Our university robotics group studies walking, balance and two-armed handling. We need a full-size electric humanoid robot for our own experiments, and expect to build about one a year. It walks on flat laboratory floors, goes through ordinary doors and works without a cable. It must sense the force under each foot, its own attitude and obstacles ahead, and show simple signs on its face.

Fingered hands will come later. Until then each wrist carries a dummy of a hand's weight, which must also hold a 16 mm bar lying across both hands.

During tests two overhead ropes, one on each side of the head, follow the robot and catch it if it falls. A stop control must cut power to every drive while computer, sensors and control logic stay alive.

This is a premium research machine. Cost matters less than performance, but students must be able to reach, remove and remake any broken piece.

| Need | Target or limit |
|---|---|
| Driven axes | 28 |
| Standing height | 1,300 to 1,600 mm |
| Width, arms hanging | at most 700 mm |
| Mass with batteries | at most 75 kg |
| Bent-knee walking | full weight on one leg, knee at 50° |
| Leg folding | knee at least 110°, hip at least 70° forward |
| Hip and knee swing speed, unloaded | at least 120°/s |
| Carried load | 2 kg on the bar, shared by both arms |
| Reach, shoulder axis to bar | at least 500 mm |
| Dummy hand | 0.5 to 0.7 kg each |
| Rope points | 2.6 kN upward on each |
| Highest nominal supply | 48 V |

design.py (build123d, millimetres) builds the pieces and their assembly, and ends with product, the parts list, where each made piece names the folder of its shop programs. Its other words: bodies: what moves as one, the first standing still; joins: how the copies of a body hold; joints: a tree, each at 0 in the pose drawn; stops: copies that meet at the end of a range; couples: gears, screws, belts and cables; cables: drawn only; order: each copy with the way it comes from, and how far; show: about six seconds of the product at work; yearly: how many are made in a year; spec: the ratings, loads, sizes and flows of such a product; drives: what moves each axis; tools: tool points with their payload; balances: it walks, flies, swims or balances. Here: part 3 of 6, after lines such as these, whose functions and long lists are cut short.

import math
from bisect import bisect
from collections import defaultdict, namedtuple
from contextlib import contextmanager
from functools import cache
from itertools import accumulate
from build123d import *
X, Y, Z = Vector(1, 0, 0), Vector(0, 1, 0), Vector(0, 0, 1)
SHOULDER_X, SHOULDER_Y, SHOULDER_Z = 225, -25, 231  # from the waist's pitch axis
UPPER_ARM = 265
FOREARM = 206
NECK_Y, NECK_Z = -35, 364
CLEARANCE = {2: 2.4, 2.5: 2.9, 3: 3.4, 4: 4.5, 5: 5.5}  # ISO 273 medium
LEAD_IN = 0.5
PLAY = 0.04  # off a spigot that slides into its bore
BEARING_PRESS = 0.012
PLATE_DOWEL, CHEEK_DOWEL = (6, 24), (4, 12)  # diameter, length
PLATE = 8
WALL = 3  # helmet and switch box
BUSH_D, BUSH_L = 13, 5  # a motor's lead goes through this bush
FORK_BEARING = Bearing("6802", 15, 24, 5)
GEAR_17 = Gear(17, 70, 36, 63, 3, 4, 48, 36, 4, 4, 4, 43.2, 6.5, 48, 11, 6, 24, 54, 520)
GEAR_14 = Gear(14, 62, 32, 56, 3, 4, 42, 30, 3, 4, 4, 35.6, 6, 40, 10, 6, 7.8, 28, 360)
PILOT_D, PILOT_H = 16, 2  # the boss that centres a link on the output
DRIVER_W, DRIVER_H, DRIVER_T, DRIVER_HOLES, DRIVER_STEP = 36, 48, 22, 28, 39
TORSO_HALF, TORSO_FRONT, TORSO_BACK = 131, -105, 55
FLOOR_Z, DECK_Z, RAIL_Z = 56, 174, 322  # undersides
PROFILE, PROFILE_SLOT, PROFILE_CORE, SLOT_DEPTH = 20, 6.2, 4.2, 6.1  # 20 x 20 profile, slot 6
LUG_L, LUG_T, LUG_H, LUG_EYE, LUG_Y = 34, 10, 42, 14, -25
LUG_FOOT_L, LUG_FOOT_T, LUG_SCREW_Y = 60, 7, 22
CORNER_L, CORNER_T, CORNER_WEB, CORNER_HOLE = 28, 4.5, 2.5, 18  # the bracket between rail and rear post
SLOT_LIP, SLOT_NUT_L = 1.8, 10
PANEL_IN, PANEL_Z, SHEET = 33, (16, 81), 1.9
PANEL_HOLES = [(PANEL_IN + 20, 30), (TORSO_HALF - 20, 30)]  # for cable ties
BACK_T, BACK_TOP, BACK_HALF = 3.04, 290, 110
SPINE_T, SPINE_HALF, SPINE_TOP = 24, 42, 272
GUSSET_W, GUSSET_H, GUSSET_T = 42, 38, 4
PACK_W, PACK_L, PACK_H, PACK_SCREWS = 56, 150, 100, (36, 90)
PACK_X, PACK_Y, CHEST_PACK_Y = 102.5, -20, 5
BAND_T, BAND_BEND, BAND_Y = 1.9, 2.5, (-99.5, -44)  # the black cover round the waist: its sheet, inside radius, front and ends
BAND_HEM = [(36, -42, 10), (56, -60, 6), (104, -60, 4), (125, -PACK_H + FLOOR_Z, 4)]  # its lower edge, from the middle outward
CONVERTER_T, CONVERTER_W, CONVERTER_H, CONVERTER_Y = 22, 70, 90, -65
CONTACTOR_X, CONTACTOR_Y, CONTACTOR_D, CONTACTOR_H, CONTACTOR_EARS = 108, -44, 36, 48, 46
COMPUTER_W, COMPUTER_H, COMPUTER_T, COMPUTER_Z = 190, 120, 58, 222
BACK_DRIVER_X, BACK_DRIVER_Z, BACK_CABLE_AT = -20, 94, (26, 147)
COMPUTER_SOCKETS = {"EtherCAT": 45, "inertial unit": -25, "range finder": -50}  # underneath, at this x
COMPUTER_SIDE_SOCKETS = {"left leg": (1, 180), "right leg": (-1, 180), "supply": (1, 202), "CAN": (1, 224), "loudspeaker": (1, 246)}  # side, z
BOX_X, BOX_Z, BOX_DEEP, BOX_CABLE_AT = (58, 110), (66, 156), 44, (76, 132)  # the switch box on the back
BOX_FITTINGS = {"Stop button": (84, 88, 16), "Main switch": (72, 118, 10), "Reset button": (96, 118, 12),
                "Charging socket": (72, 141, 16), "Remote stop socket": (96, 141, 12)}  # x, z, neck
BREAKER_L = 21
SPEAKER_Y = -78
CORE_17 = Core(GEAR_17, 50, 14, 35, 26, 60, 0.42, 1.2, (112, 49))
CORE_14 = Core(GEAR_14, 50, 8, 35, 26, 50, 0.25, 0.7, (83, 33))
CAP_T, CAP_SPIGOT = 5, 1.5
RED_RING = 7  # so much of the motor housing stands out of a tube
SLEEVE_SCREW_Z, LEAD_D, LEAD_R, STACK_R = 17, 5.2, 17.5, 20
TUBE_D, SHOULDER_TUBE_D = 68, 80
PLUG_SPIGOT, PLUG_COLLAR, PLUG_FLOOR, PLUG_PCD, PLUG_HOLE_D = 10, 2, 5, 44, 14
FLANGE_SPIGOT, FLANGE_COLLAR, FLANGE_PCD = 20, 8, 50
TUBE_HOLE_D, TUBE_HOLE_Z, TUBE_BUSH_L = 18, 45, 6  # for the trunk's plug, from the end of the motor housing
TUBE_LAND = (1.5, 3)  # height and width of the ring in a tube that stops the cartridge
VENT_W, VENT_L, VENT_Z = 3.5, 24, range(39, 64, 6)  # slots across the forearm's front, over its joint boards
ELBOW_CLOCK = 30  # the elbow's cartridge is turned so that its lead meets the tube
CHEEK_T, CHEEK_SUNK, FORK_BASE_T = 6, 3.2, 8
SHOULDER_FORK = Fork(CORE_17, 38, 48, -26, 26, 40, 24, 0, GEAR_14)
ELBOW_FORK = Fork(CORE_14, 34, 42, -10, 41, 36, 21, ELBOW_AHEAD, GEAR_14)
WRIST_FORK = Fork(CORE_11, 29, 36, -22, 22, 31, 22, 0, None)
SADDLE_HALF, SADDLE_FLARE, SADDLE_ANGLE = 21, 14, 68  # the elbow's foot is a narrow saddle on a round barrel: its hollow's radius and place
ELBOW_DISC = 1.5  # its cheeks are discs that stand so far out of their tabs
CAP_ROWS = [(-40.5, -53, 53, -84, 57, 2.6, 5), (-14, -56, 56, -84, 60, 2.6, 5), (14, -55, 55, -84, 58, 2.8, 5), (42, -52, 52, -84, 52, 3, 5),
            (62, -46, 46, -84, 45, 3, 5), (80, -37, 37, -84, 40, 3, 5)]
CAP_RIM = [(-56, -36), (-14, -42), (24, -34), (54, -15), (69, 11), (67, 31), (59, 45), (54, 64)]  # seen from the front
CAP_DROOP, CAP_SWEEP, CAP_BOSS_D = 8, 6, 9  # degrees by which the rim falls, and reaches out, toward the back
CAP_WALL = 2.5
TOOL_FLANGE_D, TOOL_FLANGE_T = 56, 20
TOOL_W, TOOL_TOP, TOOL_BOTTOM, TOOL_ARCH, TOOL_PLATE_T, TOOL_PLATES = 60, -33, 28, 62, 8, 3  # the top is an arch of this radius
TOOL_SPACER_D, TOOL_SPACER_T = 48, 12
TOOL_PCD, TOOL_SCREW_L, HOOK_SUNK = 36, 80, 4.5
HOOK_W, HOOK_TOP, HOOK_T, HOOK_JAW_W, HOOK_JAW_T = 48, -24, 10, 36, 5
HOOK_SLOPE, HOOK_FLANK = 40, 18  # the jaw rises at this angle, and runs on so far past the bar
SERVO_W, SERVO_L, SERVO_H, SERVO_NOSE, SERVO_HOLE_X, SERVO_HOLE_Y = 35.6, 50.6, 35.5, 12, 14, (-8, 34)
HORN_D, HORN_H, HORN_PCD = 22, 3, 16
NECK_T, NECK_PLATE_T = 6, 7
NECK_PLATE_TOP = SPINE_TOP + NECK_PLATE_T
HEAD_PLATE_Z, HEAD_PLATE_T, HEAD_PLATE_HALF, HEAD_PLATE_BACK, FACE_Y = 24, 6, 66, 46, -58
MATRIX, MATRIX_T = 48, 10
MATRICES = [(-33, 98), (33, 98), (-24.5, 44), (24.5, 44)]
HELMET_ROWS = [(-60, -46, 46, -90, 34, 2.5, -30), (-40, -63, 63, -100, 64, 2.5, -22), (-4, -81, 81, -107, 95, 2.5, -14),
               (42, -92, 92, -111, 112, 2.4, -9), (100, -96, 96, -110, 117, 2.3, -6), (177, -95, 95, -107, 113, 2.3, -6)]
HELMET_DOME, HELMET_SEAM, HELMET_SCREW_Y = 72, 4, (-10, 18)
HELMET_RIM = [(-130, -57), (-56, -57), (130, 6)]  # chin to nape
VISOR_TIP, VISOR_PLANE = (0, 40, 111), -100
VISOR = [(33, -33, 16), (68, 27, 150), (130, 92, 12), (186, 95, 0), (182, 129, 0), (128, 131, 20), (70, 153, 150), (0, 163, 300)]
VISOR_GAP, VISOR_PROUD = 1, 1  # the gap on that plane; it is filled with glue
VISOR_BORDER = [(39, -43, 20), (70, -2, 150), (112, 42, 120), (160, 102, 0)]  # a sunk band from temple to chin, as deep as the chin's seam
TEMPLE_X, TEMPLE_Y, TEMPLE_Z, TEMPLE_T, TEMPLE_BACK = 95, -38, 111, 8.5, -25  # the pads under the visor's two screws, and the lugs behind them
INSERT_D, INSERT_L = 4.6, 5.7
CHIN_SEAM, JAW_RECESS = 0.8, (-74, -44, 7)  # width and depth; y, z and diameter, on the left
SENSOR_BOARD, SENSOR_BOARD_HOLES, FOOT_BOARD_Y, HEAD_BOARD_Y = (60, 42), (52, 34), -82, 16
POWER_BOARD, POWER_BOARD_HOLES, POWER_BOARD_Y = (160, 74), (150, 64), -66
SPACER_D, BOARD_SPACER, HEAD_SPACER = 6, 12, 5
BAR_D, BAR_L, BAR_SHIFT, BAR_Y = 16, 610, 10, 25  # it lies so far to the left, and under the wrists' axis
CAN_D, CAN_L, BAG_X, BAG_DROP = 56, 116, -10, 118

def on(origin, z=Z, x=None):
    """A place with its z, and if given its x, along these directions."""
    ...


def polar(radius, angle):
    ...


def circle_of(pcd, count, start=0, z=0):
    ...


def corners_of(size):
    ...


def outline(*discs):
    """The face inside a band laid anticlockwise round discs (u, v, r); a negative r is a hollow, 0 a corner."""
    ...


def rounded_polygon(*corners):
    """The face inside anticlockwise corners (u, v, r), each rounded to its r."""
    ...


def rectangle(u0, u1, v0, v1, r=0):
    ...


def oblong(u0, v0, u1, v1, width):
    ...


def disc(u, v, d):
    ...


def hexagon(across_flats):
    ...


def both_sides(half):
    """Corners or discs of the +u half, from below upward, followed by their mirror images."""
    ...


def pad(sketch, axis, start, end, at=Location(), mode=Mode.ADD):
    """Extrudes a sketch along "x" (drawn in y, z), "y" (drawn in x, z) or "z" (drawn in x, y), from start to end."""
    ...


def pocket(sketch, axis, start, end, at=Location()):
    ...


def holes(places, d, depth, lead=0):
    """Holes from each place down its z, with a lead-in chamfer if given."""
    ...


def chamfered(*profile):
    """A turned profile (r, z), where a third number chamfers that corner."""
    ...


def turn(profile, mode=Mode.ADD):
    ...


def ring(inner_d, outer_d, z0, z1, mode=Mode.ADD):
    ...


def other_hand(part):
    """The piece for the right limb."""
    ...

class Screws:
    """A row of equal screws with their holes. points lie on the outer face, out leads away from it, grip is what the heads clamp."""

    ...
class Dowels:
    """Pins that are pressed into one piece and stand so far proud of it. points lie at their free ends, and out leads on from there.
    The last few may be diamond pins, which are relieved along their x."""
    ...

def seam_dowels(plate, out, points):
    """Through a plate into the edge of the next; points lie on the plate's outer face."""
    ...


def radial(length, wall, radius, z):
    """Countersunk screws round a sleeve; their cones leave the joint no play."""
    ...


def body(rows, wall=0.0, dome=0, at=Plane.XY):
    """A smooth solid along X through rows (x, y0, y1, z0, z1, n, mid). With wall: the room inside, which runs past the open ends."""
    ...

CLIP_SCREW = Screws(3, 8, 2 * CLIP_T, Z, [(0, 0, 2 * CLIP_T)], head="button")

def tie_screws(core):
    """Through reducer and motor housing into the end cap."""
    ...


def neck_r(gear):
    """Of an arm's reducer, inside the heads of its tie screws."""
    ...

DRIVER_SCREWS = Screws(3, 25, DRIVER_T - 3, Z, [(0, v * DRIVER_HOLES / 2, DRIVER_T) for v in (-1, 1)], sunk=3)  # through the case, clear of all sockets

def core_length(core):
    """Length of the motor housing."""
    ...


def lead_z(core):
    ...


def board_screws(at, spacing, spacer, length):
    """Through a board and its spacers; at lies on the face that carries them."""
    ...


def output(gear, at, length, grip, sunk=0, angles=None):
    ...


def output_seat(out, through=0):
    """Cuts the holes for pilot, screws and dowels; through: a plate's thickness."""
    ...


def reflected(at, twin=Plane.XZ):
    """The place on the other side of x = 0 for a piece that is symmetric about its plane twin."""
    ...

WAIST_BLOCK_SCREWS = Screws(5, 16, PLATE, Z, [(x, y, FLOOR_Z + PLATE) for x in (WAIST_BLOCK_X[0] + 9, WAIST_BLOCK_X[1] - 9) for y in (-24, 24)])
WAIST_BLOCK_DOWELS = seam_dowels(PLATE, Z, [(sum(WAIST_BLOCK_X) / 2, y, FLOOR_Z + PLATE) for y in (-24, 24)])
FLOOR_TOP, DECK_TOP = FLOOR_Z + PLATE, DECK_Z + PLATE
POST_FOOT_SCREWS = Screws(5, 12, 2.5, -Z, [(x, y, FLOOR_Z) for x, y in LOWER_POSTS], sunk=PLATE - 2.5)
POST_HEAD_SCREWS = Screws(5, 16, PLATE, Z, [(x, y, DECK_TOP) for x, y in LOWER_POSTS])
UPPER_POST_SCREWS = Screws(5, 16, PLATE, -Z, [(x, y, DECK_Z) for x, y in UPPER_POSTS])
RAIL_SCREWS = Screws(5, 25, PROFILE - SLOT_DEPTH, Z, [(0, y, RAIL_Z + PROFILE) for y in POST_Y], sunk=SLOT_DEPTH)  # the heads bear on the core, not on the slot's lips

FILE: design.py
LUG_SCREWS = Screws(5, 20, PROFILE - SLOT_DEPTH, -Z, [(0, LUG_Y + v * LUG_SCREW_Y, RAIL_Z) for v in (-1, 1)], sunk=SLOT_DEPTH)
CORNER_AT = Pos(0, TORSO_BACK - PROFILE, RAIL_Z)
CORNER_SCREWS = Screws(5, 10, CORNER_T, None, None, head="button",
                       places=[on((0, -CORNER_HOLE, -CORNER_T), -Z, X), on((0, -CORNER_T, -CORNER_HOLE), -Y, X)])
SPINE_SCREWS = Screws(5, 12, 2.5, -Z, [(0, SHOULDER_Y + v * 28, DECK_Z) for v in (-1, 0, 1)], sunk=PLATE - 2.5)
SPINE_DOWELS = seam_dowels(PLATE, -Z, [(0, SHOULDER_Y + v * 14, DECK_Z) for v in (-1, 1)])
GUSSET_SCREWS = Screws(4, 12, GUSSET_T, -Y, [(x, SHOULDER_Y - SPINE_HALF - GUSSET_T, DECK_TOP + 24) for x in (-7.5, 7.5)])
PANEL_SCREWS = Screws(3, 8, SHEET, -Y, [(x, TORSO_FRONT - SHEET, FLOOR_Z + PLATE / 2) for x in (PANEL_IN + 14, TORSO_HALF - 14)], head="button")
BAND_SCREWS = Screws(3, 8, BAND_T, X, [(TORSO_HALF + BAND_T, y, FLOOR_Z + PLATE / 2) for y in (-84, -52)], head="button")
BACK_SCREWS = Screws(4, 12, BACK_T, Y, [(x, TORSO_BACK + BACK_T, z + PLATE / 2) for x,
                                        z in ((-59, FLOOR_Z), (72, FLOOR_Z), (-BACK_HALF + 6, DECK_Z), (BACK_HALF - 6, DECK_Z))])
PACK_THREADS = Screws(4, 12, 3.5, Z, [(u, v, PLATE) for u, v in corners_of(PACK_SCREWS)], sunk=PLATE - 3.5)
HIP_PACKS = [Pos(side * PACK_X, PACK_Y, FLOOR_Z) for side in (1, -1)]
CHEST_PACK = Pos(0, CHEST_PACK_Y, DECK_Z) * Rot(0, 0, 90)
CHEST_PACK_SCREWS = PACK_THREADS.only(2, 3).moved(CHEST_PACK)  # the pair behind the shoulder tubes; with them out, the pack slides out under the raised right arm
FLOOR_CLIP_AT = on((TORSO_HALF, -15, FLOOR_Z + PLATE / 2), X, -Y)
CONVERTER_AT = on((TORSO_HALF, CONVERTER_Y, DECK_Z + PLATE / 2), X, Y)
CONVERTER_SCREWS = Screws(3, 8, 2, Z, [(u, 0, 2) for u in (-10, 10)])
CONTACTORS = [Pos(side * CONTACTOR_X, CONTACTOR_Y, FLOOR_TOP) for side in (1, -1)]
CONTACTOR_SCREWS = Screws(4, 10, 3, Z, [(0, v * CONTACTOR_EARS / 2, 3) for v in (-1, 1)])
POWER_BOARD_AT = Pos(0, POWER_BOARD_Y, FLOOR_TOP)
POWER_BOARD_SCREWS = board_screws(POWER_BOARD_AT, POWER_BOARD_HOLES, BOARD_SPACER, 20)
SPEAKER_SCREWS = Screws(3, 16, PLATE, Z, [(x, SPEAKER_Y - 8, DECK_TOP) for x in (-28, 28)])
COMPUTER_SCREWS = Screws(4, 10, BACK_T, -Y, [(u, TORSO_BACK, COMPUTER_Z + 12 + v) for u, v in corners_of((150, 75))])
BACK_DRIVERS = [on((BACK_DRIVER_X + k * DRIVER_STEP / 2, TORSO_BACK + BACK_T, BACK_DRIVER_Z), Y, -X) for k in (-3, -1, 1, 3)]
BACK_FACE = TORSO_BACK + BACK_T
FITTING_AT = {name: on((x, BACK_FACE + BOX_DEEP, z), Y, X) for name, (x, z, _) in BOX_FITTINGS.items()}

BOX_BUSH_AT, BACK_BUSH_AT = [on((x, BACK_FACE, z), Y, X) for x, z in (BOX_CABLE_AT, BACK_CABLE_AT)]
BOX_EAR = 5.3  # under the heads of the switch box's screws, whose tips end short of the post
BOX_SCREWS = Screws(3, 8, BOX_EAR, Y, [(x, BACK_FACE + BOX_DEEP, z) for x, z in ((BOX_X[0] + 5, BOX_Z[0] + 5), (BOX_X[1] - 5, BOX_Z[0] + 5), (sum(BOX_X) / 2, BOX_Z[1] - 5))],
                    sunk=BOX_DEEP - BOX_EAR)
FLANGE_AT = on((SPINE_T / 2, SHOULDER_Y, SHOULDER_Z), X, -Z)
FLANGE_SCREWS = Screws(4, 16, FLANGE_COLLAR, Z, circle_of(FLANGE_PCD, 4, 45, FLANGE_COLLAR))
NECK_PLATE_SCREWS = Screws(4, 10, 2.8, Z, [(0, NECK_Y + y, NECK_PLATE_TOP) for y in (0, 26)], sunk=NECK_PLATE_T - 2.8)


def band_screws():
    return BAND_SCREWS, Screws(3, 8, BAND_T, None, None, head="button", places=[reflected(place) for place in BAND_SCREWS.places])


def make_torso_floor():
    with BuildPart() as plate:
        pad(rectangle(-TORSO_HALF, TORSO_HALF, TORSO_FRONT, TORSO_BACK, 3), "z", FLOOR_Z, FLOOR_TOP)
        pocket(rectangle(-60, 60, POWER_BOARD_Y - 24, POWER_BOARD_Y + 20, 10), "z", FLOOR_Z, FLOOR_TOP)
        for row in (WAIST_BLOCK_SCREWS, POST_FOOT_SCREWS, *[PACK_THREADS.moved(at) for at in HIP_PACKS]):
            row.clear()
        WAIST_BLOCK_DOWELS.clear()
        for row in (POWER_BOARD_SCREWS, *[CONTACTOR_SCREWS.moved(at) for at in CONTACTORS]):
            row.tap(PLATE)
        for row in (PANEL_SCREWS, PANEL_SCREWS.moved(Pos(-PANEL_IN - TORSO_HALF, 0, 0)), BACK_SCREWS, CLIP_SCREW.moved(FLOOR_CLIP_AT),
                    CLIP_SCREW.moved(reflected(FLOOR_CLIP_AT)), *band_screws()):
            row.tap()
    return plate.part


def make_torso_deck():
    with BuildPart() as plate:
        pad(rectangle(-TORSO_HALF, TORSO_HALF, TORSO_FRONT, TORSO_BACK, 3), "z", DECK_Z, DECK_TOP)
        for side in (-1, 1):
            pocket(rectangle(side * 42, side * 108, -78, -14, 10), "z", DECK_Z, DECK_TOP)
        for row in (POST_HEAD_SCREWS, UPPER_POST_SCREWS, SPINE_SCREWS, SPINE_DOWELS, SPEAKER_SCREWS, CHEST_PACK_SCREWS):
            row.clear()
        for row in (BACK_SCREWS, CONVERTER_SCREWS.moved(CONVERTER_AT), CONVERTER_SCREWS.moved(reflected(CONVERTER_AT, Plane.YZ))):
            row.tap()
    return plate.part


def profile_points():
    """Outline of the slotted profile."""
    half, slot, lip = PROFILE / 2, PROFILE_SLOT / 2, PROFILE / 2 - SLOT_LIP
    side = [(half, -half + 1), (half, -slot), (lip, -slot), (lip, -5.5), (half - 3.4, -5.5), (half - SLOT_DEPTH, -2.8),
            (half - SLOT_DEPTH, 2.8), (half - 3.4, 5.5), (lip, 5.5), (lip, slot), (half, slot), (half, half - 1)]
    return [p for c, s in ((1, 0), (0, 1), (-1, 0), (0, -1)) for p in [(u * c - v * s, u * s + v * c) for u, v in side]]


POST_THREAD = 15


def post(length):
    with BuildPart() as bar:
        pad(Face(Wire.make_polygon(profile_points())) - disc(0, 0, PROFILE_CORE), "z", 0, length)
        holes([Pos(0, 0, length), Rot(180, 0, 0)], 5, POST_THREAD)
    return bar.part


def make_lower_post():
    return post(DECK_Z - FLOOR_TOP)


def make_upper_post():
    return post(RAIL_Z - DECK_TOP)


def make_rail():
    with BuildPart() as bar:
        pad(Face(Wire.make_polygon(profile_points())) - disc(0, 0, PROFILE_CORE), "y", TORSO_FRONT, TORSO_BACK, Pos(0, 0, RAIL_Z + PROFILE / 2))
        RAIL_SCREWS.clear()
        LUG_SCREWS.clear()
    return bar.part


def make_corner_bracket():
    """Its corner lies on the x axis."""
    half = PROFILE / 2
    with BuildPart() as bracket:
        pad(rounded_polygon(*[(y, z, 0) for y, z in ((0, 0), (-CORNER_L, 0), (-CORNER_L, -CORNER_T), (-CORNER_T, -CORNER_L), (0, -CORNER_L))]), "x", -half, half)
        pocket(rectangle(-CORNER_L, -CORNER_T, -CORNER_L, -CORNER_T), "x", CORNER_WEB - half, half - CORNER_WEB)
        CORNER_SCREWS.clear()
    return bracket.part


SLOT_NUT_THREAD = Screws(5, 10, 0.6, Z, [(0, 0, 0)])


def make_slot_nut():
    """For slot 6. The profile's face is z = 0, and the slot runs along y."""
    with BuildPart() as nut:
        pad(rounded_polygon(*both_sides([(3.6, -5.1, 0), (5.2, -3.4, 0), (5.2, -SLOT_LIP, 0), (2.9, -SLOT_LIP, 0), (2.9, -SLOT_NUT_THREAD.grip, 0)])),
            "y", -SLOT_NUT_L / 2, SLOT_NUT_L / 2)
        SLOT_NUT_THREAD.tap()
    return nut.part


def make_rope_lug():
    """Its foot stands on the rail's solid corners, and its ear lies outward, clear of the helmet."""
    foot, half = RAIL_Z + PROFILE, PROFILE / 2
    top, eye = foot + LUG_FOOT_T, foot + LUG_H - LUG_L / 2 + 3
    with BuildPart() as lug:
        pad(rectangle(LUG_Y - LUG_FOOT_L / 2, LUG_Y + LUG_FOOT_L / 2, foot, top), "x", -half, half)
        pad(outline((LUG_Y - LUG_L / 2, top, 0), (LUG_Y + LUG_L / 2, top, 0), (LUG_Y, eye, LUG_L / 2 - 3)), "x", half - LUG_T, half)
        fillet(lug.edges().filter_by(Axis.X).filter_by(lambda edge: (edge.center() - Vector(half - LUG_T / 2, LUG_Y, top)).length < LUG_L / 2 + 0.1
                                                       and abs(edge.center().Z - top) < 0.1), 2.5)
        holes([on((half, LUG_Y, eye), X), on((half - LUG_T, LUG_Y, eye), -X)], LUG_EYE, LUG_T, 1)
        LUG_SCREWS.tap(LUG_FOOT_T)
    return lug.part


def make_front_panel():
    with BuildPart() as panel:
        pad(rectangle(PANEL_IN, TORSO_HALF, *PANEL_Z, 3), "y", TORSO_FRONT - SHEET, TORSO_FRONT)
        PANEL_SCREWS.clear()
        holes([on((x, TORSO_FRONT - SHEET, z), -Y) for x, z in PANEL_HOLES], 4, SHEET)
    return panel.part


def band_front():
    """The waist cover's face, seen from the front."""
    side, hem = TORSO_HALF + BAND_T, BAND_HEM[-1][1]
    return rounded_polygon(*both_sides([*BAND_HEM, (side, hem, 0), (side, FLOOR_Z - 2, 0)]))


def band_wing():
    """Either of its sides, seen from the side; the ear lies on the floor's edge."""
    (front, end), hem = BAND_Y, BAND_HEM[-1][1]
    return rounded_polygon((front, hem, 0), (end, hem, 6), (end, FLOOR_TOP + 1, 4), (front + 8, FLOOR_TOP + 1, 3), (front + 8, FLOOR_Z - 2, 2), (front, FLOOR_Z - 2, 0))


def make_waist_cover():
    """A bent band in front of the hip batteries and the waist's drive."""
    (front, end), side = BAND_Y, TORSO_HALF + BAND_T
    plan = rounded_polygon((-side, end, 0), (-side, front, BAND_BEND + BAND_T), (side, front, BAND_BEND + BAND_T), (side, end, 0), (TORSO_HALF, end, 0),
                           (TORSO_HALF, front + BAND_T, BAND_BEND), (-TORSO_HALF, front + BAND_T, BAND_BEND), (-TORSO_HALF, end, 0))
    with BuildPart() as band:
        pad(band_front(), "y", front, front + BAND_T + BAND_BEND)
        for start in (TORSO_HALF, -side):
            pad(band_wing(), "x", start, start + BAND_T)
        pad(plan, "z", -PACK_H, PACK_H, mode=Mode.INTERSECT)
        for row in band_screws():
            row.clear()
    return band.part


def make_back_plate():
    with BuildPart() as plate:
        pad(rectangle(-BACK_HALF, BACK_HALF, FLOOR_Z - 2, BACK_TOP, 8), "y", TORSO_BACK, TORSO_BACK + BACK_T)
        pocket(rectangle(-55, 55, DECK_TOP + 14, BACK_TOP - 30, 10), "y", TORSO_BACK, TORSO_BACK + BACK_T)
        holes([BOX_BUSH_AT], BUSH_D, BACK_T)
        holes([BACK_BUSH_AT], TUBE_HOLE_D, BACK_T)
        BOX_SCREWS.tap(BACK_T)
        BACK_SCREWS.clear()
        COMPUTER_SCREWS.clear()
        for place in BACK_DRIVERS:
            DRIVER_SCREWS.moved(place).tap(BACK_T)
    return plate.part


def make_spine():
    """Carries both shoulder tubes and the neck."""
    with BuildPart() as block:
        pad(rectangle(SHOULDER_Y - SPINE_HALF, SHOULDER_Y + SPINE_HALF, DECK_TOP, SPINE_TOP), "x", -SPINE_T / 2, SPINE_T / 2)
        pocket(oblong(0, DECK_TOP + GUSSET_H + 6, 0, SPINE_TOP + 10, 10), "y", SHOULDER_Y - SPINE_HALF, SHOULDER_Y - SPINE_HALF + 5)
        holes([FLANGE_AT], 30, SPINE_T)
        FLANGE_SCREWS.moved(FLANGE_AT).tap(SPINE_T)
        for row in (SPINE_SCREWS, GUSSET_SCREWS, NECK_PLATE_SCREWS):
            row.tap()
        SPINE_DOWELS.seat()
    return block.part


def make_spine_gusset():
    front = SHOULDER_Y - SPINE_HALF
    with BuildPart() as plate:
        pad(rounded_polygon(*both_sides([(GUSSET_W / 2, DECK_TOP, 0), (GUSSET_W / 2, DECK_TOP + GUSSET_H, 10)])), "y", front - GUSSET_T, front)
        GUSSET_SCREWS.clear()
    return plate.part


def make_battery():
    """Hangs under z = 0 by its inserts. Its XT60 socket, in the +y end, has two bevelled corners, so the plug fits one way only."""
    with BuildPart() as pack:
        pad(rectangle(-PACK_W / 2, PACK_W / 2, -PACK_L / 2, PACK_L / 2, 4), "z", -PACK_H, 0)
        chamfer(pack.faces().sort_by(Axis.Z)[0].edges(), 3)
        pocket(rounded_polygon(*[(u, v, 0) for u, v in ((-9, -30), (6, -30), (9, -27), (9, -23), (6, -20), (-9, -20))]), "y", PACK_L / 2 - 5, PACK_L / 2)
        PACK_THREADS.tap(11)
    return pack.part


def make_converter():
    """Hangs by its flange."""
    with BuildPart() as case:
        pad(rectangle(-CONVERTER_W / 2, CONVERTER_W / 2, 4 - CONVERTER_H, -6, 3), "z", 0, CONVERTER_T)
        pad(rectangle(-CONVERTER_W / 4, CONVERTER_W / 4, -8, 5, 2), "z", 0, 2)
        for u in range(-24, 25, 8):
            pocket(rectangle(u - 1.5, u + 1.5, 14 - CONVERTER_H, -16), "z", CONVERTER_T - 2, CONVERTER_T)
        holes([on((side * CONVERTER_W / 2, v, CONVERTER_T / 2), X * side) for side in (1, -1) for v in (-22, -42)], 4, 2)
        CONVERTER_SCREWS.clear()
    return case.part


def make_contactor():
    with BuildPart() as can:
        pad(oblong(0, -CONTACTOR_EARS / 2, 0, CONTACTOR_EARS / 2, 12), "z", 0, 3)
        pad(disc(0, 0, CONTACTOR_D), "z", 0, CONTACTOR_H)
        for v in (-9, 9):
            pad(disc(0, v, 8), "z", CONTACTOR_H, CONTACTOR_H + 6)
        CONTACTOR_SCREWS.clear()
    return can.part


def make_loudspeaker():
    with BuildPart() as box:
        pad(rectangle(-36, 36, DECK_Z - 44, DECK_Z, 4), "y", SPEAKER_Y - 18, SPEAKER_Y + 14)
        with Locations(on((0, SPEAKER_Y - 18, DECK_Z - 23), -Y)):
            Cone(8, 18, 5, align=(Align.CENTER, Align.CENTER, Align.MAX), mode=Mode.SUBTRACT)
        SPEAKER_SCREWS.tap(9)
    return box.part


def make_computer():
    back = BACK_FACE
    with BuildPart() as case:
        pad(rectangle(-COMPUTER_W / 2, COMPUTER_W / 2, back, back + COMPUTER_T, 4), "z", COMPUTER_Z - COMPUTER_H / 2, COMPUTER_Z + COMPUTER_H / 2)
        for u in range(-80, 81, 10):  # cooling fins
            pocket(rectangle(u - 3, u + 3, back + COMPUTER_T - 8, back + COMPUTER_T), "z", COMPUTER_Z - COMPUTER_H / 2, COMPUTER_Z + COMPUTER_H / 2)
        for u in COMPUTER_SOCKETS.values():
            pocket(rectangle(u - 8, u + 8, back + 26, back + 40), "z", COMPUTER_Z - COMPUTER_H / 2, COMPUTER_Z - COMPUTER_H / 2 + 6)
        for side, z in COMPUTER_SIDE_SOCKETS.values():
            pocket(rectangle(back + 14, back + 28, z - 8, z + 8), "x", side * COMPUTER_W / 2, side * (COMPUTER_W / 2 - 6))
        COMPUTER_SCREWS.tap(10)
    return case.part


def make_switch_box():
    """Holds the stop button out beyond the computer, where a flat hand meets it first."""
    face = BACK_FACE + BOX_DEEP
    with BuildPart() as box:
        pad(rectangle(*BOX_X, *BOX_Z, 5), "y", BACK_FACE, face)
        chamfer(box.faces().sort_by(Axis.Y)[-1].edges(), 1)
        pocket(rectangle(BOX_X[0] + WALL, BOX_X[1] - WALL, BOX_Z[0] + WALL, BOX_Z[1] - WALL, 2), "y", BACK_FACE, face - WALL)
        for place in BOX_SCREWS.places:
            pad(disc(place.position.X, place.position.Z, 9), "y", BACK_FACE, face - WALL)
        BOX_SCREWS.clear()
        for name, at in FITTING_AT.items():
            pocket(disc(0, 0, neck_of(name) + 0.3) - neck_flat(name, 0.15) if "socket" in name else disc(0, 0, neck_of(name) + 0.3), "z", -WALL, 0, at)
    return box.part


def neck_of(fitting):
    return BOX_FITTINGS[fitting][2]


def neck_flat(socket, play=0):
    """Keeps a socket from turning with its plug."""
    r = neck_of(socket) / 2
    return rectangle(-r, r, r - 0.8 + play, r + 1)


def make_stop_button():
    """Like the other fittings of the box, it seats on z = 0."""
    r = neck_of("Stop button") / 2
    with BuildPart() as button:
        turn(chamfered((0, -20), (r, -20), (r, 0), (r + 2, 0), (r + 2, 5), (7, 5), (7, 13), (15, 13), (15, 27, 4), (0, 27)))
    return button.part


def make_reset_button():
    """Its face lies inside its collar, so that nothing presses it by chance."""
    r = neck_of("Reset button") / 2
    with BuildPart() as button:
        turn(chamfered((0, -16), (r, -16), (r, 0), (r + 1.5, 0), (r + 1.5, 3, 0.6), (r - 1, 3), (r - 1, 2), (0, 2)))
    return button.part


def make_charging_socket():
    r = neck_of("Charging socket") / 2
    with BuildPart() as shell:
        turn(chamfered((0, -12), (r, -12), (r, 0), (r + 1.5, 0), (r + 1.5, 2), (r, 2), (r, 7, 0.5), (r - 1.5, 7), (r - 1.5, 0), (0, 0)))
        holes([Pos(*p) for p in circle_of(r, 3, 90)], 1.8, 5)
        pocket(neck_flat("Charging socket"), "z", -12, 0)
    return shell.part


def make_remote_stop_socket():
    """With the bridging plug that takes the place of a hand-held stop button."""
    r = neck_of("Remote stop socket") / 2
    with BuildPart() as shell:
        turn(chamfered((0, -12), (r, -12), (r, 0), (r + 1.5, 0), (r + 1.5, 2), (r, 2), (r, 3), (r + 1.5, 3), (r + 1.5, 9), (r - 1, 9), (r - 1, 13, 1), (0, 13)))
        pocket(neck_flat("Remote stop socket"), "z", -12, 0)
    return shell.part


def make_main_switch():
    """Push-pull breaker; it goes through the box's face from inside."""
    r = neck_of("Main switch") / 2
    with BuildPart() as breaker:
        pad(rectangle(-9.5, 9.5, -5.5, 5.5, 1), "z", -WALL - BREAKER_L, -WALL)
        turn(chamfered((0, -WALL), (r, -WALL), (r, 6), (3, 6), (3, 12), (4.5, 12), (4.5, 17, 1), (0, 17)))
    return breaker.part


def make_main_switch_nut():
    with BuildPart() as nut:
        pad(hexagon(14) - disc(0, 0, neck_of("Main switch")), "z", 0, 2.5)
    return nut.part


def make_ring_nut(fitting):
    with BuildPart() as nut:
        ring(neck_of(fitting), neck_of(fitting) + 3.5, -WALL - 4, -WALL)
    return nut.part


# ================================================================ arm: barrels and forks lie along z; +x leads to the barrel's foot, or to the fork's base
def fork_width(fork):
    return fork.core.gear.length + core_length(fork.core) + CAP_T + 1


def core_in(fork):
    """Where the cartridge lies in its barrel."""
    return Pos(0, 0, fork.core.gear.length - fork_width(fork) / 2) * Rot(0, 0, ELBOW_CLOCK if fork.offset else 0)


def foot_at(fork):
    """The middle of a barrel's foot, facing out of it."""
    return on((fork.foot, fork.offset, 0), X, Y)


def lead_exit(fork):
    """Where the motor's lead comes out of a barrel's foot."""
    return on((fork.foot, fork.offset, core_in(fork).position.Z + lead_z(fork.core)), X)


def barrel_screws(fork):
    row = radial(8, fork.r - fork.core.gear.od / 2, fork.r, SLEEVE_SCREW_Z).moved(core_in(fork))
    return row if fork is SHOULDER_FORK else row.only(1, 2, 3)


def lip_opening(gear):
    """In the lip that a cartridge is pushed against; its corners clear the heads of the tie screws."""
    half, corner = neck_r(gear) + 0.5, gear.od / 2 - 0.15
    return rectangle(-half, half, -half, half, (half * math.sqrt(2) - corner) / (math.sqrt(2) - 1))


PLUG_SCREWS = Screws(3, 12, PLUG_FLOOR, Z, circle_of(PLUG_PCD, 4, 45, PLUG_FLOOR))
SHOULDER_OUT = output(GEAR_17, foot_at(SHOULDER_FORK), 12, 4, SHOULDER_FORK.foot + SHOULDER_FORK.r - 4)
CAP_SCREWS = Screws(3, 10, 3, Y, [(SHOULDER_FORK.foot - 12.5, 62, z) for z in (-26, 26)], sunk=62 - SHOULDER_FORK.foot_to - 3)


def barrel(fork):
    half, neck = fork_width(fork) / 2 - 1, 4
    if fork is WRIST_FORK:
        shape = outline((0, 0, fork.r), (fork.foot, fork.foot_from, 0), (fork.foot, fork.foot_to, 0))
    else:  # waisted where the fork folds in
        def waist(v, side):
            return math.sqrt((fork.r + neck + 0.2) ** 2 - (v + side * neck) ** 2), v + side * neck, -neck
        rear = waist(fork.foot_to, 1) if fork is SHOULDER_FORK else (*polar(fork.r + SADDLE_FLARE + 0.2, SADDLE_ANGLE), -SADDLE_FLARE)
        shape = outline((0, 0, fork.r), waist(fork.foot_from, -1), (fork.foot, fork.foot_from, 0), (fork.foot, fork.foot_to, 0), rear)
    with BuildPart() as sleeve:
        pad(shape, "z", -half, half)
        for side in (1, -1) if fork is ELBOW_FORK else ():
            pocket(disc(0, 0, 4 * fork.r) - disc(0, 0, 2 * fork.r), "z", *sorted((side * SADDLE_HALF, side * half)))
        holes([Pos(0, 0, half)], fork.core.gear.od, half - tie_screws(fork.core).moved(core_in(fork)).places[0].position.Z, LEAD_IN)
        pocket(lip_opening(fork.core.gear), "z", -fork.core.gear.length, 0, core_in(fork))
        barrel_screws(fork).clear()
        # the motor's lead slides in along this slot with its cartridge, and is bedded in silicone, which isn't drawn
        pocket(oblong(0, fork.offset, fork.foot + LEAD_D * (-1 if fork is SHOULDER_FORK else 1), fork.offset, LEAD_D), "z", lead_exit(fork).position.Z - LEAD_D / 2, half)
        if fork is SHOULDER_FORK:  # the screws into the pitch output go in through the far wall
            output_seat(SHOULDER_OUT)
            CAP_SCREWS.tap()
            CAP_SCREWS.moved(Rot(180, 0, 0)).tap()  # the same barrel serves the other arm
        else:
            PLUG_SCREWS.moved(foot_at(fork)).tap()
        if fork is ELBOW_FORK:  # two of them open into the bore
            PLUG_SCREWS.only(1, 2).moved(foot_at(fork)).tap(PLUG_SCREWS.length)
    return sleeve.part


def fork_output(fork):
    return output(fork.core.gear, Pos(0, 0, -fork_width(fork) / 2), 10, CHEEK_T - CHEEK_SUNK, CHEEK_SUNK)


def base_output(fork):
    """The next joint's output, under the fork's base."""
    return output(fork.next, on((fork.gap + FORK_BASE_T, -fork.offset, 0), X, Y), 12, FORK_BASE_T - 3.5, 3.5)


def cheek_screws(fork, side):
    points = [(fork.gap + FORK_BASE_T / 2 - 0.5, v - fork.offset, side * (fork_width(fork) / 2 + CHEEK_T)) for v in (-9, 0, 9)]
    return Screws(3, 10, CHEEK_T - CHEEK_SUNK, Z * side, points, sunk=CHEEK_SUNK)


def cheek_dowels(fork):
    return Dowels(CHEEK_DOWEL, CHEEK_T, -Z, [(fork.gap + FORK_BASE_T / 2, v * (fork.half - 5) - fork.offset, -fork_width(fork) / 2 - CHEEK_T) for v in (-1, 1)])


def cheek_blank(fork, side):
    """Pads a cheek on this side of its barrel."""
    end, inside, edge = fork.gap + FORK_BASE_T, fork_width(fork) / 2, fork.half - fork.offset
    tab = [(end - 2, -fork.offset - fork.half + 2, 2), (end - 2, edge - 2, 2)]
    if fork is ELBOW_FORK:
        hollows = [(*polar(fork.r + 4.2, math.degrees(math.asin((edge + 4) / (fork.r + 4.2)))), -4)]
        pad(outline((0, 0, fork.r), *tab, *hollows), "z", *sorted((side * inside, side * (inside + CHEEK_T - ELBOW_DISC))))
    pad(disc(0, 0, 2 * fork.r) if fork is ELBOW_FORK else outline((0, 0, fork.r), *tab), "z", *sorted((side * inside, side * (inside + CHEEK_T))))


def drive_cheek(fork):
    with BuildPart() as cheek:
        cheek_blank(fork, -1)
        output_seat(fork_output(fork), CHEEK_T)
        cheek_screws(fork, -1).clear()
        cheek_dowels(fork).clear()
    return cheek.part


def idle_cheek(fork):
    inside = fork_width(fork) / 2
    with BuildPart() as cheek:
        cheek_blank(fork, 1)
        holes([on((0, 0, inside), -Z)], FORK_BEARING.od - BEARING_PRESS, FORK_BEARING.width, LEAD_IN)
        holes([on((0, 0, inside), -Z)], FORK_BEARING.od - 2, CHEEK_T)
        cheek_screws(fork, 1).clear()
    return cheek.part


WRIST_AT = on((0, 0, 0), -X, -Z)  # a fork's axes on the link that it carries


def fork_base(fork):
    half = fork_width(fork) / 2
    with BuildPart() as base:
        pad(rectangle(-fork.offset - fork.half, -fork.offset + fork.half, -half, half), "x", fork.gap, fork.gap + FORK_BASE_T)
        if fork.next:
            output_seat(base_output(fork), FORK_BASE_T)
        else:  # takes the end effector, or another tool
            holes([WRIST_AT.inverse() * Pos(0, 0, -fork.gap)], PILOT_D, FORK_BASE_T)
            TOOL_SCREWS.moved(WRIST_AT.inverse()).tap(FORK_BASE_T)
        cheek_screws(fork, 1).tap()
        cheek_screws(fork, -1).tap()
        cheek_dowels(fork).seat()
    return base.part


def make_shoulder_barrel():
    return barrel(SHOULDER_FORK)


def make_elbow_barrel():
    return barrel(ELBOW_FORK)


def make_wrist_barrel():
    return barrel(WRIST_FORK)


def make_shoulder_drive_cheek():
    return drive_cheek(SHOULDER_FORK)


def make_elbow_drive_cheek():
    return drive_cheek(ELBOW_FORK)


def make_wrist_drive_cheek():
    return drive_cheek(WRIST_FORK)


def make_shoulder_idle_cheek():
    return idle_cheek(SHOULDER_FORK)


def make_elbow_idle_cheek():
    return idle_cheek(ELBOW_FORK)


def make_wrist_idle_cheek():
    return idle_cheek(WRIST_FORK)


def make_shoulder_fork_base():
    return fork_base(SHOULDER_FORK)


def make_elbow_fork_base():
    return fork_base(ELBOW_FORK)


def make_wrist_fork_base():
    return fork_base(WRIST_FORK)


# Tubes are drawn from their cartridge's reducer face; +x is the back of the arm.
Tube = namedtuple("Tube", "core od start end screw spigot")
SHOULDER_CORE_X = SHOULDER_X - SHOULDER_FORK.foot - GEAR_17.length
UPPER_CORE_Z = SHOULDER_FORK.gap + FORK_BASE_T + GEAR_14.length
FOREARM_CORE_Z = ELBOW_FORK.gap + FORK_BASE_T + GEAR_14.length
SHOULDER_TUBE = Tube(CORE_17, SHOULDER_TUBE_D, 3 - GEAR_17.length, SHOULDER_CORE_X - SPINE_T / 2 - FLANGE_COLLAR, 10, FLANGE_SPIGOT)
UPPER_TUBE = Tube(CORE_14, TUBE_D, RED_RING, UPPER_ARM - UPPER_CORE_Z - ELBOW_FORK.foot - PLUG_COLLAR, 8, PLUG_SPIGOT)
FOREARM_TUBE = Tube(CORE_14, TUBE_D, RED_RING, FOREARM - FOREARM_CORE_Z - WRIST_FORK.foot - PLUG_COLLAR, 8, PLUG_SPIGOT)


def tube_screws(tube, z):
    return radial(tube.screw, (tube.od - tube.core.gear.od) / 2, tube.od / 2, z)


def end_screws(tube):
    """Into the middle of the spigot that closes it."""
    return tube_screws(tube, tube.end - tube.spigot / 2)


def tube_entry(tube):
    return on((tube.od / 2, 0, core_length(tube.core) + TUBE_HOLE_Z), X)


def tube_profile(tube):
    bore, r, stop, (height, width) = tube.core.gear.od / 2, tube.od / 2, core_length(tube.core) + CAP_T, TUBE_LAND
    return chamfered((bore, tube.start, LEAD_IN), (r, tube.start, LEAD_IN), (r, tube.end, LEAD_IN), (bore, tube.end, LEAD_IN),
                     (bore, stop + width + height), (bore - height, stop + width), (bore - height, stop), (bore, stop))


def arm_tube(tube):
    with BuildPart() as sleeve:
        turn(tube_profile(tube))
        tube_screws(tube, SLEEVE_SCREW_Z).clear()
        end_screws(tube).clear()
        holes([tube_entry(tube)], TUBE_HOLE_D, tube.od / 4)
    return sleeve.part


def make_shoulder_tube():
    return arm_tube(SHOULDER_TUBE)


def make_upper_arm_tube():
    return arm_tube(UPPER_TUBE)


def make_forearm_tube():
    reach = (VENT_L - VENT_W) / 2
    with BuildPart() as sleeve:
        add(arm_tube(FOREARM_TUBE))
        for z in VENT_Z:
            pocket(oblong(-reach, z, reach, z, VENT_W), "x", -TUBE_D / 2, 0)
    return sleeve.part


def plug_profile(tube, collar, floor, hole):
    r, wall = (tube.core.gear.od - PLAY) / 2, 5.5
    return chamfered((hole / 2, 0), (tube.od / 2, 0, 0.3), (tube.od / 2, collar), (r, collar), (r, collar + tube.spigot, LEAD_IN),
                     (r - wall, collar + tube.spigot, 0.3), (r - wall, floor), (hole / 2, floor, 0.3))


TUBE_PLUG = plug_profile(UPPER_TUBE, PLUG_COLLAR, PLUG_FLOOR, PLUG_HOLE_D)
PLUG_BUSH_AT = Pos(0, LEAD_R, PLUG_FLOOR)
SHOULDER_FLANGE = plug_profile(SHOULDER_TUBE, FLANGE_COLLAR, FLANGE_COLLAR, 30)


def plug(profile, screws, tube, collar):
    """Closes a tube's end; drawn from its outer face."""
    with BuildPart() as cup:
        turn(profile)
        screws.clear()
        radial(8, 0, tube.core.gear.od / 2, collar + tube.spigot / 2).tap(6.5)
    return cup.part


def make_tube_plug():
    with BuildPart() as cup:
        add(plug(TUBE_PLUG, PLUG_SCREWS, UPPER_TUBE, PLUG_COLLAR))
        holes([PLUG_BUSH_AT], BUSH_D, PLUG_FLOOR)
    return cup.part


def make_shoulder_flange():
    return plug(SHOULDER_FLANGE, FLANGE_SCREWS, SHOULDER_TUBE, FLANGE_COLLAR)


SHOULDER_BARREL_AT = on((0, 0, 0), Y, -X)


def make_shoulder_cap():
    """A round hood over the shoulder's barrel, open below and outward, where the arm rises between its two lobes."""
    screws = CAP_SCREWS.moved(SHOULDER_BARREL_AT)
    with BuildPart() as hood:
        add(body(CAP_ROWS))
        add(body(CAP_ROWS, CAP_WALL), mode=Mode.SUBTRACT)
        with BuildSketch(Plane.XZ.rotated((-CAP_DROOP, 0, -CAP_SWEEP))):
            with BuildLine():
                rim = Spline(*CAP_RIM)
                Polyline(rim @ 1, (100, CAP_RIM[-1][1]), (100, -110), (CAP_RIM[0][0], -110), rim @ 0)
            make_face()
        extrude(amount=80, both=True, mode=Mode.SUBTRACT)
        bosses = [Solid.make_cylinder(CAP_BOSS_D / 2, 40, Plane(place)) for place in screws.below(screws.sunk + screws.grip)]
        add([boss & body(CAP_ROWS, CAP_WALL / 2) for boss in bosses])
        screws.clear()
    return hood.part


def make_shoulder_cap_right():
    return other_hand(make_shoulder_cap())


# ================================================================ end effector: each piece is drawn from the face that lies toward the wrist, along -z
TOOL_Z = -WRIST_FORK.gap - FORK_BASE_T
TOOL_STEP = TOOL_PLATE_T + TOOL_SPACER_T
TOOL_PLATE_Z = [TOOL_Z - TOOL_FLANGE_T - k * TOOL_STEP for k in range(TOOL_PLATES)]
HOOK_Z = TOOL_PLATE_Z[-1] - TOOL_PLATE_T
BAR_AT = (BAR_Y, HOOK_Z - HOOK_T - BAR_D / 2)
TOOL_SCREWS = Screws(4, TOOL_SCREW_L, TOOL_Z - HOOK_Z + HOOK_T - HOOK_SUNK, -Z, circle_of(TOOL_PCD, 4, 45, HOOK_Z - HOOK_T), sunk=HOOK_SUNK)


def tool_holes(thickness):
    holes([Pos(*p) for p in circle_of(TOOL_PCD, 4, 45)], CLEARANCE[4], thickness)


def spigoted(d, length):
    """A round spacer whose two spigots centre it in its neighbours"""
    r, pilot, bore = d / 2, (PILOT_D - PLAY) / 2, PILOT_D / 2 - 3
    return chamfered((bore, -length - PILOT_H), (pilot, -length - PILOT_H, LEAD_IN), (pilot, -length), (r, -length, LEAD_IN),
                     (r, 0, LEAD_IN), (pilot, 0), (pilot, PILOT_H, LEAD_IN), (bore, PILOT_H))


TOOL_FLANGE, TOOL_SPACER = spigoted(TOOL_FLANGE_D, TOOL_FLANGE_T), spigoted(TOOL_SPACER_D, TOOL_SPACER_T)


def make_tool_flange():
    with BuildPart() as flange:
        turn(TOOL_FLANGE)
        tool_holes(TOOL_FLANGE_T)
    return flange.part


def make_tool_spacer():
    with BuildPart() as spacer:
        turn(TOOL_SPACER)
        tool_holes(TOOL_SPACER_T)
    return spacer.part


def make_tool_plate():
    arch = disc(0, TOOL_TOP + TOOL_ARCH, 2 * TOOL_ARCH)
    with BuildPart() as plate:
        pad(rectangle(-TOOL_W / 2, TOOL_W / 2, TOOL_TOP - 1, TOOL_BOTTOM, 3) & arch, "z", -TOOL_PLATE_T, 0)
        holes([Location()], PILOT_D, TOOL_PLATE_T, LEAD_IN)
        tool_holes(TOOL_PLATE_T)
    return plate.part


def make_hook():
    """The bar's weight keeps it in the crook between the face and the sloping jaw."""
    r, middle, floor = BAR_D / 2, -HOOK_T - BAR_D / 2, BAR_Y + BAR_D / 2 + HOOK_JAW_T
    run = r / math.tan(math.radians(45 - HOOK_SLOPE / 2))
    crook = Vector(BAR_Y + run, -HOOK_T)
    tip = crook + Vector(*polar(run + HOOK_FLANK, 270 - HOOK_SLOPE))
    under, heel = tip + Vector(*polar(HOOK_JAW_T, -HOOK_SLOPE)), middle - (r + HOOK_JAW_T) * math.tan(math.radians(HOOK_SLOPE / 2))
    side = rounded_polygon((HOOK_TOP, 0, 0), (HOOK_TOP, -HOOK_T, 0), (crook.X, crook.Y, r), (tip.X, tip.Y, 2), (under.X, under.Y, 2),
                           (floor, heel, r + HOOK_JAW_T), (floor, 0, HOOK_T))
    with BuildPart() as hook:
        pad(side, "x", -HOOK_W / 2, HOOK_W / 2)
        for way in (1, -1):
            pocket(rectangle(way * HOOK_JAW_W / 2, way * HOOK_W, HOOK_TOP, 2 * floor), "z", under.Y, -HOOK_T)
        TOOL_SCREWS.moved(Pos(0, 0, -HOOK_Z)).clear()
    return hook.part

# ================================================================ neck and head
SERVO_SCREWS = Screws(2.5, 35, SERVO_H - 5, Z, [(u * SERVO_HOLE_X, y, SERVO_H) for u in (-1, 1) for y in SERVO_HOLE_Y], sunk=5)
HORN_SCREWS = Screws(2, 6, 3.4, Z, circle_of(HORN_PCD, 4, 45, SERVO_H + HORN_H + NECK_T), sunk=NECK_T - 3.4)
PAN_SERVO_AT = Pos(0, NECK_Y, NECK_PLATE_TOP)  # on the torso
PAN_HORN_AT = Pos(0, 0, NECK_PLATE_TOP - NECK_Z)  # the same place, from the tilt axis
TILT_SERVO_AT = on((-SERVO_H / 2, 0, 0), X, -Y)
HEAD_CHEEK_X = SERVO_H / 2 + HORN_H
HEAD_CHEEK_SCREWS = Screws(3, 10, 2.8, Z, [(HEAD_CHEEK_X + NECK_T / 2, y, HEAD_PLATE_Z + HEAD_PLATE_T) for y in (-20, -9)], sunk=HEAD_PLATE_T - 2.8)
FACE_SCREWS = Screws(3, 8, SHEET, -Y, [(x, FACE_Y - SHEET, HEAD_PLATE_Z + HEAD_PLATE_T / 2) for x in (-54, 54)], head="button")
MATRIX_PLACES = [on((x, FACE_Y - SHEET, z), -Y, X) for x, z in MATRICES]
MATRIX_SCREWS = Screws(3, 8, SHEET, -Z, [(u, 8, -SHEET) for u in (-16, 16)])
HEAD_BOARD_AT = Pos(0, HEAD_BOARD_Y + 6, HEAD_PLATE_Z + HEAD_PLATE_T)
HEAD_BOARD_SCREWS = board_screws(HEAD_BOARD_AT, SENSOR_BOARD_HOLES, HEAD_SPACER, 12)
HELMET_AT = Plane((0, 0, 0), x_dir=Z, z_dir=Y)


def helmet_screws(y):
    return [Screws(3, 10, 3, X * side, [(side * 100, y, HEAD_PLATE_Z + HEAD_PLATE_T / 2)], sunk=100 - HEAD_PLATE_HALF - 3) for side in (1, -1)]


def make_neck_servo():
    """Stands on z = 0, with its output on the z axis."""
    with BuildPart() as case:
        pad(rectangle(-SERVO_W / 2, SERVO_W / 2, -SERVO_NOSE, SERVO_L - SERVO_NOSE, 3), "z", 0, SERVO_H)
        holes([Pos(0, 0, SERVO_H)], 8.1, 8)
        SERVO_SCREWS.clear()
    return case.part


def make_neck_servo_horn():
    with BuildPart() as horn:
        turn([(0, SERVO_H - 7.8), (4, SERVO_H - 7.8), (4, SERVO_H + 0.2), (HORN_D / 2, SERVO_H + 0.2), (HORN_D / 2, SERVO_H + HORN_H), (0, SERVO_H + HORN_H)])
        HORN_SCREWS.tap(HORN_H)
    return horn.part


def make_neck_plate():
    with BuildPart() as plate:
        pad(rectangle(-SERVO_W / 2 - 1, SERVO_W / 2 + 1, NECK_Y - SERVO_NOSE - 1, NECK_Y + SERVO_L - SERVO_NOSE + 1, 3), "z", SPINE_TOP, NECK_PLATE_TOP)
        NECK_PLATE_SCREWS.clear()
        SERVO_SCREWS.moved(PAN_SERVO_AT).tap(NECK_PLATE_T)
    return plate.part


def make_neck_bracket():
    """An angle on the pan servo's horn that holds the tilt servo."""
    foot, wall = PAN_HORN_AT.position.Z + SERVO_H + HORN_H, -SERVO_H / 2
    with BuildPart() as bracket:
        pad(rounded_polygon((wall - NECK_T, foot, 0), (-wall, foot, 0), (-wall, foot + NECK_T, 0), (wall, foot + NECK_T, 1.7),
                            (wall, SERVO_NOSE, 0), (wall - NECK_T, SERVO_NOSE, 0)), "y", -SERVO_W / 2, SERVO_W / 2)
        HORN_SCREWS.moved(PAN_HORN_AT).clear()
        SERVO_SCREWS.moved(TILT_SERVO_AT).tap(NECK_T)
    return bracket.part


def make_head_cheek():
    with BuildPart() as cheek:
        pad(outline((0, 0, HORN_D / 2 + 2), (HORN_D / 2 + 2, HEAD_PLATE_Z, 0), (-26, HEAD_PLATE_Z, 0), (-22, HEAD_PLATE_Z - 10, 4)),
            "x", HEAD_CHEEK_X, HEAD_CHEEK_X + NECK_T)
        HORN_SCREWS.moved(TILT_SERVO_AT).clear()
        HEAD_CHEEK_SCREWS.tap()
    return cheek.part


def make_head_plate():
    half = HEAD_PLATE_HALF
    with BuildPart() as plate:
        pad(rounded_polygon(*both_sides([(half - 7, FACE_Y, 0), (half, -24, 6), (half, 26, 6), (36, HEAD_PLATE_BACK, 6)])),
            "z", HEAD_PLATE_Z, HEAD_PLATE_Z + HEAD_PLATE_T)
        pocket(rectangle(-44, 8, FACE_Y + 12, -8, 8), "z", HEAD_PLATE_Z, HEAD_PLATE_Z + HEAD_PLATE_T)
        HEAD_CHEEK_SCREWS.clear()
        HEAD_BOARD_SCREWS.tap(HEAD_PLATE_T)
        for row in (FACE_SCREWS, *[row for y in HELMET_SCREW_Y for row in helmet_screws(y)]):
            row.tap()
    return plate.part


def make_face_carrier():
    with BuildPart() as sheet:
        pad(rounded_polygon(*both_sides([(58.5, HEAD_PLATE_Z - 2, 3), (58.5, MATRICES[0][1] + MATRIX / 2, 8)])), "y", FACE_Y - SHEET, FACE_Y)
        FACE_SCREWS.clear()
        for place in MATRIX_PLACES:
            MATRIX_SCREWS.moved(place).clear()
        holes([place * Pos(0, -2, 0) for place in MATRIX_PLACES], 12, SHEET)  # for the modules' plugs
    return sheet.part


def make_led_matrix():
    with BuildPart() as module:
        pad(rectangle(-MATRIX / 2, MATRIX / 2, -MATRIX / 2, MATRIX / 2), "z", 0, MATRIX_T)
        with Locations((0, 0, MATRIX_T)), GridLocations(MATRIX / 8, MATRIX / 8, 8, 8):
            Cylinder(1.9, 1, mode=Mode.SUBTRACT)
        MATRIX_SCREWS.tap(7)
    return module.part


@cache
def helmet_body(wall):
    return body(HELMET_ROWS, wall, HELMET_DOME, HELMET_AT)


def face_cone(corners, gap=0):
    tip, rim = Vector(VISOR_TIP), rounded_polygon(*both_sides(corners)).outer_wire()
    rim = Pos(-tip) * (Plane.XZ.offset(-VISOR_PLANE) * (rim.offset_2d(-gap, Kind.INTERSECTION) if gap else rim))
    return Solid.make_loft([Pos(tip) * rim.transform_geometry(Matrix([[k, 0, 0, 0], [0, k, 0, 0], [0, 0, k, 0]])) for k in (0.3, 1.2)], ruled=True)


def helmet_half(start, end, screw_y):
    rows = helmet_screws(screw_y)
    with BuildPart() as half:
        add(helmet_body(0))
        add(helmet_body(WALL), mode=Mode.SUBTRACT)
        pad(rounded_polygon(*[(y, z, 0) for y, z in HELMET_RIM], (130, 200, 0), (-130, 200, 0)) & rectangle(start, end, -60, 200),
            "x", -120, 120, mode=Mode.INTERSECT)
        bosses = [Solid.make_cylinder(6, 30, Plane(row.below(row.sunk + row.grip)[0])) for row in rows]
        add([boss & helmet_body(WALL / 2) for boss in bosses])
        for row in rows:
            row.clear()
    return half.part


VISOR_SCREWS = Screws(3, 12, TEMPLE_T, None, None, head="button", places=[on((side * TEMPLE_X, TEMPLE_Y, TEMPLE_Z), X * side) for side in (1, -1)])
INSERT_THREAD = Screws(3, 12, 0, Z, [(0, 0, 0)])


def make_threaded_insert():
    with BuildPart() as insert:
        pad(disc(0, 0, INSERT_D), "z", -INSERT_L, 0)
        INSERT_THREAD.tap(INSERT_L)
    return insert.part


def make_helmet_front():
    """A lug behind each temple takes the visor's screw."""
    top, back, (y, z, d) = TEMPLE_X - TEMPLE_T, TEMPLE_BACK, JAW_RECESS
    lug = [(top - 8, TEMPLE_Y - 5), (top, TEMPLE_Y - 5), (top, back), (top + 10, back), (top + 10, back + 10), (top - 8, back + 2)]
    lugs = [Solid.extrude(Face(Wire.make_polygon([(side * u, v, TEMPLE_Z - 5) for u, v in lug])), Z * 10) for side in (1, -1)]
    with BuildPart() as shell:
        add(helmet_half(-130, HELMET_SEAM - 0.2, HELMET_SCREW_Y[0]))
        add(face_cone(VISOR), mode=Mode.SUBTRACT)
        add([solid & helmet_body(WALL / 2) for solid in lugs])
        holes(VISOR_SCREWS.below(TEMPLE_T), INSERT_D + 0.1, 7)
        marks = [Solid.make_box(CHIN_SEAM, 60, 30, Plane((-CHIN_SEAM / 2, -120, HELMET_RIM[0][1] - 5))), Solid.make_cylinder(d / 2, 60, Plane((20, y, z), z_dir=X)),
                 face_cone(VISOR_BORDER)]
        add([mark - helmet_body(CHIN_SEAM) for mark in marks], mode=Mode.SUBTRACT)
    return shell.part


def make_helmet_back():
    return helmet_half(HELMET_SEAM + 0.2, 130, HELMET_SCREW_Y[1])


def make_visor():
    with BuildPart() as visor:
        add(helmet_body(-VISOR_PROUD))
        add(helmet_body(WALL - 0.5), mode=Mode.SUBTRACT)
        add(face_cone(VISOR, VISOR_GAP), mode=Mode.INTERSECT)
        add([Solid.make_cylinder(4.5, TEMPLE_T, Plane(at)) for at in VISOR_SCREWS.below(TEMPLE_T)])
        VISOR_SCREWS.clear()
    return visor.part


# ================================================================ what the hooks carry; drawn from the bar's middle
def make_bar():
    with BuildPart() as tube:
        pad(disc(0, 0, BAR_D) - disc(0, 0, BAR_D - 3), "x", -BAR_L / 2, BAR_L / 2)
    return tube.part


def make_bag():
    """A film loop over the bar, in which the can lies."""
    film, half = 0.4, CAN_L / 2 + 4
    with BuildPart() as bag:
        pad(outline((0, 0, BAR_D / 2 + film), (0, -BAG_DROP, CAN_D / 2 + film)) - outline((0, 0, BAR_D / 2), (0, -BAG_DROP, CAN_D / 2)),
            "x", BAG_X - half, BAG_X + half)
        pad(rounded_polygon((BAG_X - half, -2 * BAG_DROP, 0), (BAG_X + half, -2 * BAG_DROP, 0), (BAG_X + half, -BAG_DROP + 20, 0),
                            (BAG_X + 0.6 * half, BAR_D, 0), (BAG_X - 0.6 * half, BAR_D, 0), (BAG_X - half, -BAG_DROP + 20, 0)),
            "y", -CAN_D, CAN_D, mode=Mode.INTERSECT)
    return bag.part


def make_can():
    r, half = CAN_D / 2, CAN_L / 2
    with BuildPart() as can:
        turn([(0, -half + 2), (r - 5, -half + 2), (r - 5, -half), (r - 3, -half), (r - 3, -half + 3), (r, -half + 10), (r, half - 5), (r - 4, half), (0, half)])
    return can.part


# ================================================================ putting it together
PLACES, BODIES, SCREWS_USED, PINS_USED = defaultdict(list), defaultdict(list), {}, {}
JOINTS, DRIVES, COUPLES, STOPS, JOINS, TOOLS, CABLES = {}, [], [], [], [], [], []
BENCHES = [[]]  # the order of assembly, and the groups that are being built aside


def mid_plane(inner, outer):
    return Plane.YZ.offset((inner + outer) / 2)


def step(copies, way, travel):
    BENCHES[-1].append({"put": copies, "from": way, "travel": travel} if BENCHES[-1] else {"put": copies})


def join(how, first, *others):
    JOINS.extend([first, other, how] for other in others)
